Hospital, teaching and research laboratories keep their stained microscope slides for years and look them up daily. They need a slide box: a case with an attached lid that holds 100 glass slides, each in its own place, so that any one can be found on a written index and taken out without moving the others. Full boxes are carried about, stacked on shelves and sometimes picked up by the lid or turned over. No slide may then leave its place, and the lid must not come open. Glass edges should be set down on something kind to them. Dust should be kept off; a liquid-tight seal is not needed. Boxes are wiped with a damp cloth, mild detergent or, briefly, 70% ethanol.

The maker is a medium-sized laboratory-ware firm with moulding, press, machining and woodworking shops and a toolroom. It buys from the usual trade suppliers of wire goods, foam and rubber, castings, print, fasteners, plating and adhesives.

| Need | Target or limit |
|---|---|
| Slides | 100, each 75 to 76.2 x 25 to 26 x 1.0 to 1.2 mm, about 4.7 g |
| Closed size, over everything | 230 x 200 x 40 mm at most |
| Empty mass | 300 g at most |
| Index | replaceable; room for a line of 45 x 5 mm or more per slide |
| Lid | lies back on the bench by itself |
| Fastening | 10 N at most at the fingertip; no gap at the rim when a full box is lifted by the lid or turned over, with jolts taken as twice the weight |
| Life | 20,000 openings |
| Stacking | ten full boxes, without sliding |
| Temperature | 0 to 60 °C |
| Volume | 100,000 a year |
| Factory cost | 3.00 euros at most |

## Design

**What a full box weighs on its lid**

One hundred slides weigh 470 g. With an empty box of about 245 g, the total is 715 g, or 7 N. The hardest case for the fastening is a full box picked up by its lid. Everything below the lid then hangs from it, about 6 N, or 12 N with the jolt. The hinge and the fastening lie about equally far from the middle, so each carries about 6 N. In a stack of ten, the lowest box carries nine others, 63 N.

**Which way the slides stand**

Slides on their short edge need 75 mm of height, and the limit is 40. Laid flat, about 16 fit in a layer, so 100 need seven layers, and reaching the lowest means lifting six trays. Standing on a long edge, they need 26 mm and every slide can be reached.

Three rows side by side take 3 x 76.2 = 229 mm before any wall, which fits neither direction. Two rows of 50 fit. The 230 mm limit would allow a pitch of about 4.4 mm. I take 4 mm: 50 places need 200 mm, the case is 208 mm long, and there is room for ribs about 2 mm thick.

**Slots that guide but do not clamp**

Each slide stands with its ends between ribs. The slots are about 1.7 mm wide at the wall near the floor and open to 2.2 mm at the rib tips, so a 1.2 mm slide drops in freely. The space between end walls is 77.2 mm at the floor, against 76.2 mm for the longest slide. The ribs are 15 mm high with rounded tops, which leaves the upper 12 mm of a 26 mm slide free to grip.

The slide's lower edge rests on 1 mm of cork, stuck to the floor between the ribs. From cork to index card is 27.45 mm. A 25 mm slide can therefore rise 2.45 mm in an inverted box, while the ribs stand 14 mm above the cork. Four ribs behind the clasp are only 8 mm high, to leave room for setting the rivets. They still stand 7 mm above the cork.

**Two mouldings instead of 200 sawn slots**

A wooden case with slotted strips needs 200 slots a box, or 20 million a year. The cost aim rules that out, so the ribs are moulded with the base.

Polypropylene would allow a moulded-in hinge and resists solvents better. It also shrinks about 1.5%, or 3 mm over the 200 mm comb, against 0.6% or 1.2 mm for ABS, and a long, flat tray warps more easily with it. I choose ABS for base and lid.

Both part at the rim. The base has a 1.6 mm floor and walls of about 2.5 to 2.7 mm; the lid has 1.5 mm walls and a 1.8 mm ceiling. Moulding asks for draft of 0.5 to 1 degree, rounded rib tops, and slots wide enough for sound steel between the ribs. Side cores form the pin holes and the clasp's seat.

A lip 1 mm thick and 2 mm high runs along the front and sides of the base, to 4 mm from the rear edge. It enters the lid with 0.2 mm of clearance, lines up the halves and hinders dust.

**A lid that swings clear and lies back**

Two posts on the base stand in notches of the lid, each between two knuckles. The pin axis lies 3 mm behind the rear wall and 3.6 mm above the rim. The lid turns a little past 180 degrees, until its far end lies on the bench. A 0.7 mm chamfer inside its rear rim widens the gap to the rear slides from about 0.1 to 0.5 mm as it swings.

The pins are nickel-plated steel, 2 mm thick and 26 mm long. A knurl 2.2 mm over its crests grips the 2.1 mm bore of the outer knuckle. The rest turns freely in the post.

That freedom, 0.2 mm on the diameter, lets the lid rise about 0.1 mm at the rear when the box hangs from it. Soft closed-cell foam, 1.5 mm wide and 0.8 mm thick, therefore lies on the base's rear rim under the chamfer: 156 mm between the posts and 11 mm outside each. The shut lid squeezes its outer edge from 0.8 to 0.3 mm. I estimate that it pushes back with 4 N, but only about 4 mm from the pin axis, against 170 mm for the clasp: 4 x 4 / 170 = 0.1 N of the clasp's draw.

**Drawing the lid shut**

A moulded snap hook is cheaper, but it needs clearance to engage, so the lid rattles. If it is wedged tight instead, the ABS stays strained, relaxes, and meets ethanol in that state. I accept the cost of a steel swing clasp.

A loop of 1.5 mm steel turns in a 0.8 mm plate riveted to the base, and its tab goes over a lug on the lid. The lug's top rises 7 degrees outward, so an opening load pulls the tab inward. The loop's pivot bar has a cam edge 1.9 mm behind its axis. A hairpin leaf of hard 301 strip, 0.4 x 10 mm, presses on that cam, holds the loop open or shut, and draws the lid down with an estimated 7 N, just over the 6 N load.

At the cam's peak I allow for 30 N, about 9 mm from the crown of the leaf's bend: 6 x 30 x 9 / (10 x 0.4²) = 1010 MPa, against a strip strength of 1500 MPa. Fatigue over 20,000 openings is still to be worked out.

Plate and loop are stamped from DC01 and nickel-plated. Two semi-tubular rivets, headed from wire, go through plate and wall. Their tails lie in shallow channels, clear of the slides' ends.

**An index the size of the ceiling**

One hundred lines fit as four columns of 25. A card of 203 x 157.5 mm gives each about 50 x 6 mm. Six bought adhesive dots, 12 x 0.3 mm, hold it to the ceiling; a moulded frame would take writing room and need undercuts. A notch in its front edge lets a thumbnail start the peel. Card and cork are both die-cut.

**Stacking**

Four corner ribs, 1.8 mm high, stand on the lid. The next box rests on them, and its 1 mm feet sit inside with a little over 0.5 mm of play.

**Order of assembly**

1. Lay the leaf in its pocket and hook the loop into the plate.
2. Set both on the base, insert the rivets and roll their tails over.
3. Stick down the cork, and the foam on the rear rim.
4. Lower the lid over the posts and press in the pins from the outer ends, smooth end first.
5. Stick the dots to the lid and the card to the dots.

**Check against the brief**

- Capacity and slide sizes: met, 100 places; the tightest slot is about 1.7 mm wide and 77.2 mm long, for slides up to 1.2 and 76.2 mm.
- Closed size: met, 208 x 176.5 x 35.3 mm over clasp, hinges, ribs and feet, within 230 x 200 x 40 mm.
- Empty mass: met, about 245 g of 300 g.
- Index: met, room for about 50 x 6 mm a line, against 45 x 5 mm; clear of the notch, (157.5 - 3.5) / 25 = 6.2 mm. The base has no place numbers yet; they must be moulded in.
- Lid lying back: met, a little past 180 degrees of the 223 its hinge allows. No stay holds it part-way, so the hand must guide it.
- Slides kept in place upside down: met only while the lid stays shut, which depends on the fastening below. They drop 1.5 to 2.5 mm onto the card, and even the lowest ribs reach 7 mm.
- Fastening: missed at the rear rim, though now only in short places. The pins' play in the posts lets the lid rise about 0.1 mm when the box hangs from it. The foam, squeezed by 0.5 mm at its outer edge, is then still squeezed by 0.4 mm and fills that gap along its own length. The gap still opens over the last 1.5 mm or so at each rear corner, and the slits round the posts are never closed. Foam and chamfer must run on round the corners, and the notches need seals. At the front, to be tested: I estimate 5 N at most at the tab. The draw of 7 N, less 0.1 N for the foam, against a load of 6 N is a thin margin: a leaf 5% too thin gives 7 x 0.95³ = 6.0 N. The draw must be worked out over the tolerances, and the leaf stiffened to suit.
- Dust: not shown while those slits stay open.
- Life, stacking, temperature and wiping with detergent or ethanol: to be tested.
- Cost: not costed. Moulded ribs, two mouldings, stamped clasp parts and die-cut liners serve it, but a full costing against 3.00 euros is needed before release.

Other weak spots remain. A thin slide can lean about 4 degrees, and two leaning together nearly touch at the top; if a sum shows that their cover glasses meet, the ribs must be taller. The open loop reaches below the feet and tilts an empty box about 2.4 degrees. The rear rim has no lip. Its foam may hold the lid up by the pins' play at all times, and the lid rubs it at each opening, so its wear and lasting set belong in the life test. Neither lip nor foam covers the last 1.5 mm or so at each rear corner, or the play round each post, 0.3 mm beside it and about 0.5 mm above. Xylene attacks ABS, and an autoclave warps it.

design.py (build123d, millimetres) builds the pieces and their assembly, and ends with product, the parts list, where each made piece names the folder of its shop programs. Its other words: bodies: what moves as one, the first standing still; joins: how the copies of a body hold; joints: a tree, each at 0 in the pose drawn; after: joints that move first; holds_by: the pair that keeps a setting, or hand, or load; lifted: off the floor for this move; flexible: thin and springy; stops: copies that meet at the end of a range; order: each copy with the way it comes from, and how far; show: about six seconds of the product at work; set: formed after fitting; comes_out: pulls right out; bends: pressed aside as the other moves; yearly: how many are made in a year; spec: the ratings, loads, sizes and flows of such a product; tolerances: datums, sizes and fits that matter, by piece.

FILE: design.py
"""100-place microscope slide box, cork lined."""

from build123d import *


# Case
LENGTH, WIDTH, CORNER_R, EDGE_R = 208, 162, 3, 1
DRAFT, INNER_DRAFT, POCKET_DRAFT, STACK_DRAFT = 1, 0.5, 2, 5
FOOT_H = 1
BASE_H, BASE_WALL, LIP_T, LIP_H, LIP_END, LIP_LEAD = 20.5, 2.7, 1, 2, 77, 0.4
LID_H, LID_WALL = 12, 1.5
FLOOR_T, CEILING_T = 1.6, 1.8
ROOT_R, BAY_R = 0.3, 0.7
RIM = FOOT_H + BASE_H
FLOOR = FOOT_H + FLOOR_T
CEILING = LID_H - CEILING_T
INNER_X, INNER_Y = LENGTH / 2 - BASE_WALL, WIDTH / 2 - BASE_WALL

# Slots for ISO 8037 slides, 76 x 26 x 1: 1.7 wide and 77.2 between bottoms at the floor
SLOTS, PITCH, DIVIDER_T = 50, 4, 1.6
RIB_ROOT, RIB_TIP, RIB_DEPTH, RIB_H, RIB_R = 2.3, 1.8, 6.5, 15, 0.7
LOW_RIB_H = 8  # two ribs behind each rivet end under its setting punch
SLIDE_N = 0.047  # the weight of one slide
ROW_Y = (INNER_Y + DIVIDER_T / 2) / 2
CORK_L, CORK_W, CORK_T, CORK_R = 201.6, 64, 1, 0.5

# Index card: clear of the lid's walls, and 27.5 over the cork
CARD_L, CARD_W, CARD_T, CARD_R = 203, 157.5, 0.35, 1.5
THUMB_W, THUMB_DEPTH, THUMB_R = 20, 3.5, 3  # the notch at which a thumbnail peels it off
DOT_D, DOT_T, DOT_X, DOT_Y = 12, 0.3, 80, 100  # peelable adhesive dots keep it flat on the ceiling; pitches
CARD_Z = CEILING - DOT_T - CARD_T

# Stacking ribs and label frame
STACK_X, STACK_Y, STACK_LEG, STACK_W, STACK_H, STACK_R = 95.5, 72.5, 21, 3.5, 1.8, 7
FOOT_W, FOOT_PLAY = 2, 0.5  # the feet nest in the ribs of the box below
LABEL_L, LABEL_W, LABEL_R, LABEL_RIB, LABEL_H, LABEL_SPLIT = 102, 30, 6, 1.5, 0.6, -25.5

# Hinges
HINGE_X, HINGE_Y, HINGE_UP, HINGE_L, HINGE_PLAY = 84, 84, 3.6, 27, 0.3
HINGE_Z = RIM + HINGE_UP
POST_W, POST_H, BARREL_R = 11.4, 7.2, 2.6
NOTCH_W, NOTCH_H = POST_W + 2 * HINGE_PLAY, POST_H + HINGE_PLAY
DIMPLE_X, DIMPLE_R, DIMPLE_DEPTH = 9.5, 2.5, 0.2  # shallow enough to strip off the core
PIN_D, PIN_L, PIN_CHAMFER = 2, 26, 0.4
KNURL_D, KNURL_L = 2.2, 5  # over the crests of the pin's straight knurl, whose teeth are not drawn
PIN_PROFILE = [(0, 0), (PIN_D / 2, 0), (KNURL_D / 2, PIN_CHAMFER), (KNURL_D / 2, KNURL_L), (PIN_D / 2, KNURL_L + PIN_CHAMFER),
               (PIN_D / 2, PIN_L - PIN_CHAMFER), (PIN_D / 2 - PIN_CHAMFER, PIN_L), (0, PIN_L)]
KNUCKLE_BORE, POST_BORE = 2.1, 2.2  # the shank slips through both; only the crests' tips cut into the outer knuckle
KNUCKLE_BAND = [-0.04, 0.03]  # of the bore that holds the knurl, so that the crests always bite
RIM_RELIEF = 0.7  # a chamfer inside the lid's rear rim, which swings past the slides' ends
STRIP_W, STRIP_T, STRIP_Y = 1.5, 0.8, INNER_Y + 0.85  # foam on the base's rear rim; the chamfer squeezes its outer edge to 0.3
STRIP_L = 2 * HINGE_X - NOTCH_W  # between the posts
END_STRIP_L = LENGTH / 2 - CORNER_R - HINGE_X - NOTCH_W / 2  # from a post to the end of the chamfer
END_STRIP_X = HINGE_X + (NOTCH_W + END_STRIP_L) / 2
LID_OPEN = 78
LID_FLAT, LID_STOP = 182.5, 223.5  # lying back on the bench; in the hand, against the rear wall
TILT = 2.37  # of the empty box on its open loop

# Clasp seats
PAD_W, PAD_T, BASE_PAD_H, LID_PAD_H = 36.5, 2.5, 15.4, 8.5
PANEL_W, PANEL_H, PANEL_T = 41.5, 16.5, 0.3
LUG_W, LUG_H, LUG_OUT, LUG_R, LUG_NOSE, LID_PAD_R = 12.6, 5, 4.2, 2.5, 1.5, 2
LUG_RAKE = 7  # its top rises outward: the tab clicks over a crest 0.1 high, bears on it with 7 N and is freed by 4 to 5 N
PAD_Y = -WIDTH / 2 - PAD_T

# Clasp: heights are counted from the pivot, depths from the pad
PIVOT_Z, PIVOT_OUT = 10.3, 3
PLATE_L, PLATE_H, PLATE_TOP, PLATE_T, PLATE_R, PLATE_BEND = 34, 13.2, 9.8, 0.8, 1.5, 0.4
PLATE_MID = PLATE_TOP - PLATE_H / 2
HOUSING_W, HOUSING_OUT, FLAP_L = 12.4, 6.4, 5
RELIEF_W, RELIEF_L = 0.8, 1.6  # slits beside the flap's bend
FLAP_W = HOUSING_W - 2 * (PLATE_BEND + PLATE_T + RELIEF_W)
SEAT_D, ENTRY_OUT = 2.6, 2.5  # the journal's seat and its way in
SEAT_Y, SEAT_OUT = 0.15, 2.8  # the loop can rise 0.4 in its seats against the leaf, which so draws the lid down
RIVET_X, RIVET_HEAD, RIVET_K = 13.5, 5.2, 1.8
RIVET_D, RIVET_HOLE, RIVET_BORE, RIVET_HOLLOW = 2.5, 2.6, 1.8, 1.2  # semi-tubular, through plate and wall
TAIL_D, TAIL_T = 4, 0.35  # rolled over inside the box
CHANNEL_W, CHANNEL_DEPTH = 5, 0.3  # the tail lies sunk in the wall, clear of the slide's end
RIVET_GRIP = PLATE_T + PAD_T + BASE_WALL - CHANNEL_DEPTH
LOOP_W, LOOP_T, WINDOW_W, LOOP_R, HEEL_R = 19, 1.5, 13.8, 0.8, 2.5
BAR_FRONT, CAM_L = 1, 1.9  # the pivot bar's edges, before and behind the pivot; the rear one is the cam
JOURNAL_W, NECK_D = 1.4, 2.4  # two necks in the bar, each between two round notches
NECKS = GridLocations(HOUSING_W - PLATE_T, JOURNAL_W + NECK_D, 2, 2).local_locations
BAR_TILT = 38  # from upright, with the clasp shut
ARM_ROOT = 1.55  # from the pivot to the first bend
ARM_BENDS = [(-46, 4, 4.5), (-32, 5, 2.8), (40, 1.2, 0)]  # angle, inside radius, straight after it
TAB_SIDE, TAB_RISE, TAB_R = 4, 5.5, 17  # straight side, rise to the crown's point, its radius
LOOP_SWING, LOOP_BEYOND = 180 - BAR_TILT, 30  # from shut until the bar lies flat on the leaf, and on until the arms meet the wings

# Shut, the cam lies behind its knee; open, it presses with only 4 N, too little to raise a box of slides
LEAF_T, LEAF_W, LEAF_R, LEAF_FREE, LEAF_PLAY = 0.4, 10, 2.5, 3, 0.3
KNEE_Y, KNEE_R, KNEE_ANGLE, LEAF_TIP = 0.2, 1.6, 45, 1.2
LEAF_Y = 6.2  # centre of its bend
LEAF_FRONT, LEAF_BACK = LEAF_Y - KNEE_Y, 8.3
POCKET_W, POCKET_L = HOUSING_W - 2 * PLATE_T, LEAF_BACK + LEAF_R + LEAF_T + 2 * LEAF_PLAY
POCKET_TOP = LEAF_Y + LEAF_R + LEAF_T + LEAF_PLAY
POCKET_DEPTH = 2 * (LEAF_R + LEAF_T) + LOOP_T / 2 - PIVOT_OUT

BAR = Plane.XY.rotated((BAR_TILT, 0, 0))
CLASP = Plane(origin=(0, PAD_Y, PIVOT_Z), x_dir=(1, 0, 0), z_dir=(0, -1, 0))
FROM_LOW = (Align.CENTER, Align.MIN)
FROM_HIGH = (Align.CENTER, Align.MAX)


def downward(z):
    return Plane(origin=(0, 0, z), x_dir=(1, 0, 0), z_dir=(0, 0, -1))


def corner_ribs(inset, width):
    """Four L-shaped ribs, set in from the outline of the lid's stacking ribs."""
    length, depth = 2 * (STACK_X - inset), 2 * (STACK_Y - inset)
    with BuildSketch() as ribs:
        RectangleRounded(length, depth, STACK_R - inset)
        offset(amount=-width, mode=Mode.SUBTRACT)
        Rectangle(2 * (STACK_X - STACK_LEG), WIDTH, mode=Mode.SUBTRACT)
        Rectangle(LENGTH, 2 * (STACK_Y - STACK_LEG), mode=Mode.SUBTRACT)
    return ribs.sketch


def hinge_block(width, height):
    """A drafted block that stands on z = 0 across the rear wall and the hinge's axis."""
    with BuildPart() as block:
        with BuildSketch():
            with Locations((0, INNER_Y)):
                Rectangle(width, 2 * POST_H, align=FROM_LOW)
        extrude(amount=height, taper=INNER_DRAFT)
    return block.part


def barrel(root):
    """Side view of a post or knuckle: from the rim's outer edge round the pin and back to the wall."""
    with BuildSketch() as side:
        with BuildLine():
            Polyline((WIDTH / 2, 0), (root, 0), (root, POST_H))
            CenterArc((HINGE_Y, HINGE_UP), BARREL_R, -90, 180)
        make_hull()
    return side.sketch


def comb_rib(height, extra=0):
    """One rib, pointing along +y from its wall; the round top leads the slide in."""
    root, tip = (RIB_ROOT + extra) / 2, (RIB_TIP + extra) / 2
    with BuildPart() as rib:
        with BuildSketch():
            Polygon((-root, -0.5), (root, -0.5), (tip, RIB_DEPTH), (-tip, RIB_DEPTH), align=None)
        extrude(amount=height, taper=INNER_DRAFT)
        fillet(rib.edges().group_by(Axis.Z)[-1].sort_by(Axis.Y)[1:], RIB_R)
    return rib.part


def make_base():
    rib, low_rib, end_rib = comb_rib(RIB_H), comb_rib(LOW_RIB_H), comb_rib(RIB_H, PITCH / 2)
    with BuildPart() as base:
        with BuildSketch(downward(RIM)):
            RectangleRounded(LENGTH, WIDTH, CORNER_R)
        extrude(amount=BASE_H, taper=DRAFT)
        fillet(base.edges().group_by(Axis.Z)[0], EDGE_R)
        # two bays with the divider between them
        with BuildPart(mode=Mode.SUBTRACT) as bays:
            with BuildSketch(downward(RIM)):
                with GridLocations(0, 2 * ROW_Y, 1, 2):
                    RectangleRounded(2 * INNER_X, INNER_Y - DIVIDER_T / 2, BAY_R)
            extrude(amount=RIM - FLOOR, taper=INNER_DRAFT)
            fillet(bays.edges().group_by(Axis.Z)[0], ROOT_R)
        # dust lip along the front and the sides; its chamfer leads the lid on
        with BuildPart() as lip:
            with BuildSketch(Plane.XY.offset(RIM)):
                RectangleRounded(2 * (INNER_X + LIP_T), 2 * (INNER_Y + LIP_T), BAY_R + LIP_T)
            extrude(amount=LIP_H)
            chamfer(lip.edges().group_by(Axis.Z)[-1], LIP_LEAD)
            with BuildSketch(Plane.XY.offset(RIM)):
                RectangleRounded(2 * INNER_X, 2 * INNER_Y, BAY_R)
                with Locations((0, LIP_END)):
                    Rectangle(LENGTH, WIDTH, align=FROM_LOW)
            extrude(amount=LIP_H, mode=Mode.SUBTRACT)
        # hinge posts
        with BuildPart(mode=Mode.PRIVATE) as post:
            add(hinge_block(POST_W, POST_H))
            with BuildSketch(Plane.YZ):
                add(barrel(INNER_Y))
                with Locations((HINGE_Y, HINGE_UP)):
                    Circle(POST_BORE / 2, mode=Mode.SUBTRACT)
            extrude(amount=POST_W, both=True, mode=Mode.INTERSECT)
        with Locations((-HINGE_X, 0, RIM), (HINGE_X, 0, RIM)):
            add(post.part)
        # stepped clasp pad
        wall = Plane.XZ.offset(INNER_Y + LIP_T).shift_origin((0, -INNER_Y - LIP_T, RIM))
        with BuildSketch(wall):
            Rectangle(PANEL_W, PANEL_H, align=FROM_HIGH)
        extrude(amount=BASE_WALL - LIP_T + PANEL_T)
        with BuildPart() as pad:
            with BuildSketch(wall):
                Rectangle(PAD_W, BASE_PAD_H, align=FROM_HIGH)
            extrude(amount=BASE_WALL - LIP_T + PAD_T)
            fillet(pad.edges().filter_by(Axis.Y).group_by(Axis.Z)[0], PLATE_R)
            fillet(pad.faces().sort_by(Axis.Y)[0].edges().sort_by(Axis.Z)[:-1], EDGE_R)
        # the leaf's pocket cores it out
        with BuildPart(mode=Mode.PRIVATE) as pocket:
            with BuildSketch():
                Rectangle(POCKET_W, POCKET_L, align=FROM_LOW)
            extrude(amount=POCKET_DEPTH, taper=POCKET_DRAFT)
        add(CLASP * Pos(0, POCKET_TOP) * Rot(X=180) * pocket.part, mode=Mode.SUBTRACT)
        # rivet holes, each into a channel that runs out on a slope below it
        with BuildPart(mode=Mode.PRIVATE) as channel:
            with BuildSketch(Plane.YZ):
                Polygon((0, -CHANNEL_W / 2), (2 * CHANNEL_DEPTH, -CHANNEL_W), (2 * CHANNEL_DEPTH, BASE_H), (0, BASE_H), align=None)
            extrude(amount=CHANNEL_W / 2, both=True)
        with Locations(*[Pos(x, -INNER_Y - CHANNEL_DEPTH, PIVOT_Z + PLATE_MID) * Rot(X=INNER_DRAFT) for x in (-RIVET_X, RIVET_X)]):
            add(channel.part, mode=Mode.SUBTRACT)
        with BuildSketch(CLASP):
            with Locations((-RIVET_X, PLATE_MID), (RIVET_X, PLATE_MID)):
                Circle(RIVET_HOLE / 2)
        extrude(amount=-PAD_T - BASE_WALL, mode=Mode.SUBTRACT)
        # feet
        with BuildSketch(downward(FOOT_H)):
            add(corner_ribs(STACK_W + FOOT_PLAY, FOOT_W))
        extrude(amount=FOOT_H, taper=STACK_DRAFT)
        # four combs; the end ribs run into the side walls
        walls = [Pos(0, y, FLOOR) * Rot(Z=turn) for turn, y in
                 ((0, -INNER_Y), (180, -DIVIDER_T / 2), (0, DIVIDER_T / 2), (180, INNER_Y))]
        places = [wall * Pos(X=(n - SLOTS / 2) * PITCH) for wall in walls for n in range(1, SLOTS)]
        by_rivets = [place for place in places[:SLOTS - 1] if abs(abs(place.position.X) - RIVET_X) < PITCH]
        with Locations(*[place for place in places if place not in by_rivets]):
            add(rib)
        with Locations(*by_rivets):
            add(low_rib)
        with Locations(*walls):
            with GridLocations((SLOTS + 0.5) * PITCH, 0, 2, 1):
                add(end_rib)
    return base.part


def make_lid():
    """The rim lies on z = 0."""
    with BuildPart() as lid:
        with BuildSketch():
            RectangleRounded(LENGTH, WIDTH, CORNER_R)
        extrude(amount=LID_H, taper=DRAFT)
        fillet(lid.edges().group_by(Axis.Z)[-1], EDGE_R)
        # clasp pad and catch lug
        for width, out, height, radius, rake, edge in ((PAD_W, PAD_T, LID_PAD_H, LID_PAD_R, 0, EDGE_R),
                                                       (LUG_W, PAD_T + LUG_OUT, LUG_H, LUG_R, LUG_RAKE, LUG_NOSE)):
            with BuildPart() as boss:
                with BuildSketch():
                    with Locations((0, -WIDTH / 2 - out)):
                        RectangleRounded(width, out + LID_H, radius, align=FROM_LOW)
                extrude(amount=LID_H, taper=INNER_DRAFT)
                split(bisect_by=Plane(Pos(0, PAD_Y, height) * Rot(X=-rake)), keep=Keep.BOTTOM)
                fillet(boss.faces().sort_by(Axis.Z)[-1].edges(), edge)
        # knuckles, parted by the notch for the post
        with BuildPart(mode=Mode.PRIVATE) as knuckle:
            add(hinge_block(HINGE_L, POST_H))
            with BuildSketch(Plane.YZ):
                add(barrel(WIDTH / 2 - LID_WALL))
            extrude(amount=HINGE_L, both=True, mode=Mode.INTERSECT)
        with GridLocations(2 * HINGE_X, 0, 2, 1):
            add(knuckle.part)
        with BuildPart(mode=Mode.SUBTRACT) as hollow:
            with BuildSketch():
                RectangleRounded(LENGTH - 2 * LID_WALL, WIDTH - 2 * LID_WALL, CORNER_R - LID_WALL)
            extrude(amount=CEILING, taper=INNER_DRAFT)
            fillet(hollow.edges().group_by(Axis.Z)[-1], ROOT_R)
        with GridLocations(2 * HINGE_X, 0, 2, 1):
            add(hinge_block(NOTCH_W, NOTCH_H), mode=Mode.SUBTRACT)
        with BuildSketch(Plane.YZ):
            with Locations((WIDTH / 2 - LID_WALL, 0)):
                RegularPolygon(RIM_RELIEF, 4)
        extrude(amount=LENGTH / 2 - CORNER_R, both=True, mode=Mode.SUBTRACT)
        # pin holes, right through, with a lead-in
        with Locations(*[Pos(side * (HINGE_X + HINGE_L / 2), HINGE_Y, HINGE_UP) * Rot(Y=side * 90) for side in (-1, 1)]):
            CounterSinkHole(KNUCKLE_BORE / 2, KNUCKLE_BORE / 2 + ROOT_R, HINGE_L, 90)
        # a dimple in the wall at each knuckle
        with Locations(*[(x, WIDTH / 2 - LID_WALL + DIMPLE_DEPTH - DIMPLE_R, HINGE_UP) for x in (-HINGE_X, HINGE_X)]):
            with GridLocations(2 * DIMPLE_X, 0, 2, 1):
                Sphere(DIMPLE_R, mode=Mode.SUBTRACT)
        # stacking ribs and label frame
        top = Plane.XY.offset(LID_H)
        with BuildSketch(top):
            add(corner_ribs(0, STACK_W))
        extrude(amount=STACK_H, taper=STACK_DRAFT)
        with BuildSketch(top):
            RectangleRounded(LABEL_L, LABEL_W, LABEL_R)
            offset(amount=-LABEL_RIB, mode=Mode.SUBTRACT)
        extrude(amount=LABEL_H)
        with BuildSketch(top):
            with Locations((LABEL_SPLIT, 0)):
                Rectangle(LABEL_RIB / 2, LABEL_W - LABEL_RIB)
        extrude(amount=LABEL_H / 2)
    return lid.part


def make_hinge_pin():
    """Knurled at its outer end, z = 0; it goes in smooth end first."""
    with BuildPart() as pin:
        with BuildSketch(Plane.XZ):
            Polygon(*PIN_PROFILE, align=None)
        revolve(axis=Axis.Z)
    return pin.part


def make_cork_liner():
    with BuildPart() as liner:
        with BuildSketch():
            RectangleRounded(CORK_L, CORK_W, CORK_R)
        extrude(amount=CORK_T)
    return liner.part


def make_rim_strip(length):
    """Foam, drawn unsqueezed; its adhesive back lies on z = 0."""
    with BuildPart() as strip:
        with BuildSketch():
            Rectangle(length, STRIP_W)
        extrude(amount=STRIP_T)
    return strip.part


def make_index_card():
    with BuildPart() as card:
        with BuildSketch():
            RectangleRounded(CARD_L, CARD_W, CARD_R)
            with Locations((0, -CARD_W / 2)):
                RectangleRounded(THUMB_W, 2 * THUMB_DEPTH, THUMB_R, mode=Mode.SUBTRACT)
        extrude(amount=CARD_T)
    return card.part


def make_adhesive_dot():
    """Its permanent face, on top, sticks to the lid; its peelable face holds the card."""
    with BuildPart() as dot:
        with BuildSketch():
            Circle(DOT_D / 2)
        extrude(amount=DOT_T)
    return dot.part


def make_clasp_plate():
    """The wings lie on z = 0; the pivot is at y = 0."""
    outer, side = PLATE_BEND + PLATE_T, HOUSING_W / 2
    with BuildPart() as plate:
        # hat section
        with BuildSketch(Plane.XZ.offset(-PLATE_TOP)):
            with BuildLine():
                FilletPolyline((-PLATE_L / 2, PLATE_T), (-side, PLATE_T), (-side, HOUSING_OUT), (side, HOUSING_OUT),
                               (side, PLATE_T), (PLATE_L / 2, PLATE_T), radius=[PLATE_BEND, outer, outer, PLATE_BEND])
                offset(amount=PLATE_T, side=Side.RIGHT)
            make_face()
        extrude(amount=PLATE_H)
        fillet(plate.edges().filter_by(Axis.Z).filter_by(lambda edge: abs(edge.center().X) > RIVET_X), PLATE_R)
        # the flap over the spring, between two reliefs
        with BuildSketch(Plane.XY.offset(HOUSING_OUT)):
            with Locations((0, PLATE_TOP)):
                Rectangle(FLAP_W + 2 * RELIEF_W, RELIEF_L, align=FROM_HIGH)
        extrude(amount=-PLATE_T, mode=Mode.SUBTRACT)
        with BuildSketch(Plane.YZ):
            with BuildLine():
                FilletPolyline((PLATE_TOP - RELIEF_L, HOUSING_OUT), (PLATE_TOP, HOUSING_OUT),
                               (PLATE_TOP, HOUSING_OUT - FLAP_L), radius=outer)
                offset(amount=PLATE_T, side=Side.RIGHT)
            make_face()
        extrude(amount=FLAP_W / 2, both=True)
        # hooked seats for the bar, entered from below
        with BuildSketch(Plane.YZ):
            with Locations((SEAT_Y, SEAT_OUT)):
                Circle(SEAT_D / 2)
            with Locations((SEAT_Y + SEAT_D / 2, 0)):
                Rectangle(SEAT_D / 2, SEAT_OUT, align=(Align.MAX, Align.MIN))
                Rectangle(PLATE_H, ENTRY_OUT, align=(Align.MAX, Align.MIN))
        extrude(amount=side + PLATE_BEND, both=True, mode=Mode.SUBTRACT)
        with Locations((-RIVET_X, PLATE_MID), (RIVET_X, PLATE_MID)):
            Hole(RIVET_HOLE / 2)
    return plate.part


def arm_line():
    """The side view of the loop's inner face, from the cam to where the tab begins, with the clasp shut."""
    with BuildLine() as arm:
        bar = Line(*(Vector(y, -LOOP_T / 2).rotate(Axis.Z, BAR_TILT) for y in (-CAM_L, ARM_ROOT)))
        end, heading = bar @ 1, bar % 1
        for angle, radius, straight in ARM_BENDS:
            bend = JernArc(end, heading, radius + LOOP_T * (angle > 0), angle)
            end, heading = bend @ 1, bend % 1
            if straight:
                end = Line(end, end + heading * straight) @ 1
    return arm.wire()


TAB_Y, TAB_Z, _ = arm_line() @ 1
CATCH = TAB_Y + LOOP_R  # the window's edge that goes over the lug


def make_loop():
    """A closed ring, as it stands when shut: the pivot on the x axis, the arms along +y, z away from the box."""
    half, heel, shoulder = LOOP_W / 2, -CAM_L - 0.1, CATCH + TAB_SIDE
    with BuildPart() as loop:
        with BuildSketch(Plane.YZ):
            with BuildLine():
                add(arm_line())
                Line((TAB_Y, TAB_Z), (shoulder + TAB_RISE, TAB_Z))
                offset(amount=LOOP_T, side=Side.LEFT)
            make_face()
        extrude(amount=half, both=True)
        # outline, with the crowned thumb tab, and window
        with BuildSketch() as plan:
            Polygon((-half, heel), (half, heel), (half, shoulder), (0, shoulder + TAB_RISE), (-half, shoulder), align=None)
            fillet(plan.vertices().group_by(Axis.Y)[1], LOOP_T)
            fillet(plan.vertices().group_by(Axis.Y)[-1], TAB_R)
            fillet(plan.vertices().group_by(Axis.Y)[0], HEEL_R)
            with Locations((0, BAR_FRONT)):
                RectangleRounded(WINDOW_W, CATCH - BAR_FRONT, LOOP_R, align=FROM_LOW, mode=Mode.SUBTRACT)
        extrude(amount=LOOP_W, both=True, mode=Mode.INTERSECT)
        # journals
        with BuildSketch(BAR):
            with Locations(NECKS):
                Circle(NECK_D / 2)
        extrude(amount=LOOP_T, both=True, mode=Mode.SUBTRACT)
    return loop.part


def make_leaf_spring():
    """As fitted, in the plate's coordinates: the back leg in the pad's pocket, the front leg under the bar."""
    with BuildPart() as leaf:
        with BuildSketch(Plane.YZ):
            with BuildLine():
                back = Line((LEAF_Y - LEAF_BACK, -POCKET_DEPTH), (LEAF_Y, -POCKET_DEPTH))
                bend = JernArc(back @ 1, back % 1, LEAF_R + LEAF_T, 180)
                front = Line(bend @ 1, bend @ 1 + (bend % 1) * LEAF_FRONT)
                knee = JernArc(front @ 1, front % 1, KNEE_R + LEAF_T, KNEE_ANGLE)
                Line(knee @ 1, knee @ 1 + (knee % 1) * LEAF_TIP)
                offset(amount=LEAF_T, side=Side.RIGHT)
            make_face()
        extrude(amount=LEAF_W / 2, both=True)
    return leaf.part


def make_rivet():
    """As set: the head lies on z = 0, and the hollow tail is rolled over."""
    shank, bore, end = RIVET_D / 2, RIVET_BORE / 2, -RIVET_GRIP - TAIL_T
    with BuildPart() as rivet:
        with BuildSketch(Plane.XZ):
            with BuildLine():
                Polyline((0, RIVET_K), (0, end + RIVET_HOLLOW), (bore, end + RIVET_HOLLOW), (bore, end), (TAIL_D / 2 - TAIL_T, end))
                TangentArc((TAIL_D / 2 - TAIL_T, end), (TAIL_D / 2, -RIVET_GRIP), tangent=(1, 0))
                Polyline((TAIL_D / 2, -RIVET_GRIP), (shank, -RIVET_GRIP), (shank, 0), (RIVET_HEAD / 2, 0))
                TangentArc((0, RIVET_K), (RIVET_HEAD / 2, 0), tangent=(1, 0))
            make_face()
        revolve(axis=Axis.Z)
    return rivet.part


# The open loop reaches below the feet: the empty box rests on its tab and the rear feet.
# A filled box stands level, and the loop then lies on the bench at 120 degrees, short of the cam's peak.
HEEL_Y = STACK_Y - STACK_W - FOOT_PLAY
BASE = Pos(0, HEEL_Y) * Rot(X=-TILT) * Pos(0, -HEEL_Y)
BACK, UP = Plane(BASE).y_dir, Plane(BASE).z_dir
HINGE = BASE * Pos(0, HINGE_Y, HINGE_Z)
LID = HINGE * Rot(X=-LID_OPEN) * Pos(0, -HINGE_Y, -HINGE_UP)
LID_INWARD = -Plane(LID).z_dir
CARD = LID * Pos(0, 0, CARD_Z)
PLATE = BASE * CLASP.location
LOOP = PLATE * Pos(0, 0, PIVOT_OUT) * Rot(X=LOOP_SWING)
PIVOT = LOOP.position
TAB = (LOOP * Pos(0, CATCH + TAB_SIDE + TAB_RISE / 2 - LOOP_R, TAB_Z)).position
TAB_FLANK = (LOOP * Pos(LOOP_W / 2, CATCH, TAB_Z + LOOP_T / 2)).position
LUG = (LID * Pos(0, PAD_Y - LUG_OUT, LUG_H / 2)).position
THUMB = (CARD * Pos(0, THUMB_DEPTH - CARD_W / 2, CARD_T / 2)).position
DOTS = [f"Adhesive dot-{n}" for n in range(1, 7)]
STRIPS = ["Rim strip-1", "End strip-1", "End strip-2"]

if __name__ == "__main__":
    pin, liner, dot, rivet = make_hinge_pin(), make_cork_liner(), make_adhesive_dot(), make_rivet()
    end_strip = make_rim_strip(END_STRIP_L)
    assembly = Compound(children=[
        BASE * make_base(),  # Base-1
        LID * make_lid(),  # Lid-1
        *[HINGE * Pos(X=side * (HINGE_X + HINGE_L / 2)) * Rot(Y=-side * 90) * pin for side in (-1, 1)],  # Hinge pin
        *[BASE * Pos(0, y, FLOOR) * liner for y in (-ROW_Y, ROW_Y)],  # Cork liner
        BASE * Pos(0, STRIP_Y, RIM) * make_rim_strip(STRIP_L),  # Rim strip-1
        *[BASE * Pos(x, STRIP_Y, RIM) * end_strip for x in (-END_STRIP_X, END_STRIP_X)],  # End strip
        CARD * make_index_card(),  # Index card-1
        *[CARD * Pos(Z=CARD_T) * place * dot for place in GridLocations(DOT_X, DOT_Y, 3, 2)],  # Adhesive dot
        PLATE * make_clasp_plate(),  # Clasp plate-1
        LOOP * make_loop(),  # Loop-1
        PLATE * make_leaf_spring(),  # Leaf spring-1
        *[PLATE * Pos(x, PLATE_MID, PLATE_T) * rivet for x in (-RIVET_X, RIVET_X)],  # Rivet
    ])

product = {
    "name": "100-place microscope slide box, cork lined",
    "yearly": 100000,
    "pieces": {
        "Base": {"folder": "base", "material": "ABS", "finish": "#26242a plastic"},
        "Lid": {"folder": "lid", "material": "ABS", "finish": "#26242a plastic"},
        "Hinge pin": {"folder": "hinge_pin", "material": "cold-heading steel C10C", "finish": "nickel"},
        "Cork liner": {"folder": "cork_liner", "material": "cork", "finish": "cork"},
        "Rim strip": {"bought": "self-adhesive soft closed-cell EPDM foam strip 1.5 x 0.8 x 156", "material": "rubber",
                      "finish": "#26242a plastic", "flexible": True, "grams": 0.03},
        "End strip": {"bought": "self-adhesive soft closed-cell EPDM foam strip 1.5 x 0.8 x 11", "material": "rubber",
                      "finish": "#26242a plastic", "flexible": True, "grams": 0.002},
        "Index card": {"folder": "index_card", "material": "card", "finish": "white card", "flexible": True},
        "Adhesive dot": {"bought": "double-sided adhesive dot 12 x 0.3, permanent and peelable", "material": "rubber",
                         "finish": "clear", "grams": 0.03},
        "Clasp plate": {"folder": "clasp_plate", "material": "steel DC01", "finish": "nickel"},
        "Loop": {"folder": "loop", "material": "steel DC01", "finish": "nickel"},
        "Leaf spring": {"folder": "leaf_spring", "material": "stainless spring steel 301", "finish": "stainless steel", "flexible": True},
        "Rivet": {"folder": "rivet", "material": "cold-heading steel C10C", "finish": "nickel", "set": True},
    },
    "bodies": {
        "base": ["Base-1"],
        "lid": ["Lid-1", "Hinge pin-1", "Hinge pin-2", *DOTS],
        "card": ["Index card-1"],
        "loop": ["Loop-1"],
    },
    "joins": [
        *[[f"Hinge pin-{n}", "Lid-1", "press"] for n in (1, 2)],
        *[[f"Cork liner-{n}", "Base-1", "glue"] for n in (1, 2)],  # by the sheet's own adhesive back
        *[[strip, "Base-1", "glue"] for strip in STRIPS],  # likewise
        *[[dot, "Lid-1", "glue"] for dot in DOTS],
        *[[f"Rivet-{n}", "Base-1", "stake"] for n in (1, 2)],
    ],
    "joints": [
        {"name": "lid", "type": "hinge", "on": "base", "moves": "lid", "at": HINGE.position, "axis": [-1, 0, 0],
         "range": [-LID_OPEN, LID_STOP - LID_OPEN], "holds_by": "posed", "lifted": True},
        # The loop also swings with the lid open; on the bench, a filled box stops it at 120 degrees
        {"name": "clasp", "type": "hinge", "on": "base", "moves": "loop", "at": PIVOT, "axis": [1, 0, 0],
         "range": [-LOOP_SWING, LOOP_BEYOND], "after": {"lid": -LID_OPEN}, "holds_by": ["Leaf spring-1", "Loop-1"],
         "lifted": True},
        # The card is peeled off its dots from the notch, not lifted all at once
        {"name": "card", "type": "slide", "on": "lid", "moves": "card", "at": CARD.position, "axis": LID_INWARD,
         "range": [0, CEILING], "comes_out": True, "holds_by": ["Adhesive dot-1", "Index card-1"]},
    ],
    "stops": [
        {"joint": "lid", "at": -LID_OPEN, "between": ["Lid-1", "Base-1"]},
        {"joint": "lid", "at": LID_STOP - LID_OPEN, "between": ["Lid-1", "Base-1"]},
        {"joint": "clasp", "at": -LOOP_SWING, "between": ["Loop-1", "Lid-1"]},
        {"joint": "clasp", "at": LOOP_BEYOND, "between": ["Loop-1", "Clasp plate-1"]},
    ],
    "bends": [["Leaf spring-1", "Loop-1"], *[[strip, "Lid-1"] for strip in STRIPS]],
    "tolerances": {"Lid": {"features": [{"at": [side * (HINGE_X + (HINGE_L - KNURL_L) / 2), HINGE_Y, HINGE_UP], "size": KNUCKLE_BAND}
                                        for side in (-1, 1)]}},
    "order": [
        {"put": ["Base-1"]},
        {"put": ["Leaf spring-1"], "from": -BACK, "travel": 10},
        {"group": "clasp", "steps": [
            {"put": ["Clasp plate-1"]},
            {"put": ["Loop-1"], "path": [BACK * (PIVOT_OUT - (PLATE_T + ENTRY_OUT) / 2), UP * -PLATE_H]},
        ]},
        {"put": ["@clasp"], "from": -BACK, "travel": 10},
        {"put": ["Rivet-1", "Rivet-2"], "from": -BACK, "travel": 15},
        {"put": ["Cork liner-1", "Cork liner-2"], "from": UP, "travel": 30},
        {"put": STRIPS, "from": UP, "travel": 30},
        {"put": ["Lid-1"], "from": UP, "travel": 20},
        {"put": ["Hinge pin-1"], "from": [-1, 0, 0], "travel": 35},
        {"put": ["Hinge pin-2"], "from": [1, 0, 0], "travel": 35},
        {"put": DOTS, "from": LID_INWARD, "travel": 15},
        {"put": ["Index card-1"], "from": LID_INWARD, "travel": 15},
    ],
    "show": [
        {"move": {"lid": -LID_OPEN}, "seconds": 1.2},
        {"move": {"clasp": -LOOP_SWING}, "seconds": 1},
        {"move": {"clasp": 0}, "seconds": 1},
        {"move": {"lid": LID_FLAT - LID_OPEN}, "seconds": 1.8},
        {"move": {"lid": 0}, "seconds": 1},
    ],
    "spec": {
        "mates": [["Base-1", "slide slot"]],
        "meets": ["water", "ethanol"],  # the ABS and the clasp, on a cloth only; cork and card stay dry
        "range_c": [0, 60],
        "grams": 245,
        "size": [LENGTH, None, None],
        "loads": [{"on": "Cork liner-1", "newtons": SLIDE_N * SLOTS}, {"on": "Cork liner-2", "newtons": SLIDE_N * SLOTS}],
        "acts": [
            {"act": "unlatch the clasp", "joint": "clasp", "from": -LOOP_SWING, "to": 0, "grip": "Loop-1", "at": TAB,
             "hold": "Base-1", "by": [["Leaf spring-1", "Loop-1"], ["Loop-1", "Lid-1"]], "source": "worked",
             "curve": [[-LOOP_SWING, 2.8], [-139, 4.5], [-135, 1.5], [-130, 2.6], [-118, 3.5], [-97, 0.4], [-72, 1.5], [-22, -0.9], [0, 0]]},
            {"act": "open the lid", "joint": "lid", "from": -LID_OPEN, "to": LID_FLAT - LID_OPEN, "grip": "Lid-1", "at": LUG,
             "hold": "Base-1", "by": [["Hinge pin-1", "Base-1"], ["Hinge pin-2", "Base-1"]], "source": "worked",
             "curve": [[-LID_OPEN, 0.4], [-33, 0.3], [12, 0], [57, -0.3], [LID_FLAT - LID_OPEN, -0.4]]},
            {"act": "put a slide in its slot", "mate": "slide", "from": 0, "to": RIB_H - CORK_T, "hold": "Base-1",
             "by": ["weight"], "source": "worked", "curve": [[0, -SLIDE_N], [13, -SLIDE_N], [RIB_H - CORK_T, 0.5]]},
            {"act": "lift a slide out", "mate": "slide", "from": 0, "to": RIB_H - CORK_T, "hold": "Base-1",
             "by": ["weight"], "source": "worked", "curve": [[0, SLIDE_N], [RIB_H - CORK_T, SLIDE_N]]},
            {"act": "peel out the card", "joint": "card", "from": 0, "to": CEILING, "grip": "Index card-1", "at": THUMB,
             "hold": "Lid-1", "by": ["adhesive"], "source": "worked", "curve": [[0, 0.1], [1, 2.5], [8, 2.5], [CEILING, 0.1]]},
            {"act": "refit the card", "joint": "card", "from": CEILING, "to": 0, "grip": "Index card-1", "at": CARD.position,
             "hold": "Lid-1", "by": ["adhesive"], "source": "worked", "curve": [[CEILING, 0.1], [0.2, 0.1], [0, 3]]},
            {"act": "close the lid", "joint": "lid", "from": LID_FLAT - LID_OPEN, "to": -LID_OPEN, "grip": "Lid-1", "at": LUG,
             "hold": "Base-1", "by": [["Hinge pin-1", "Base-1"], ["Hinge pin-2", "Base-1"]], "source": "worked",
             "curve": [[LID_FLAT - LID_OPEN, 0.4], [57, 0.3], [12, 0], [-33, -0.3], [-LID_OPEN, -0.4]]},
            {"act": "latch the clasp", "joint": "clasp", "from": 0, "to": -LOOP_SWING, "grip": "Loop-1", "at": TAB_FLANK,
             "hold": "Base-1", "by": [["Leaf spring-1", "Loop-1"], ["Loop-1", "Lid-1"]], "source": "worked",
             "curve": [[0, 0.6], [-30, 3.2], [-78, 0.1], [-84, 2], [-117, 0.2], [-130, -1.4], [-137, 2.3], [-140, -0.4], [-LOOP_SWING, 0.1]]},
        ],
    },
}
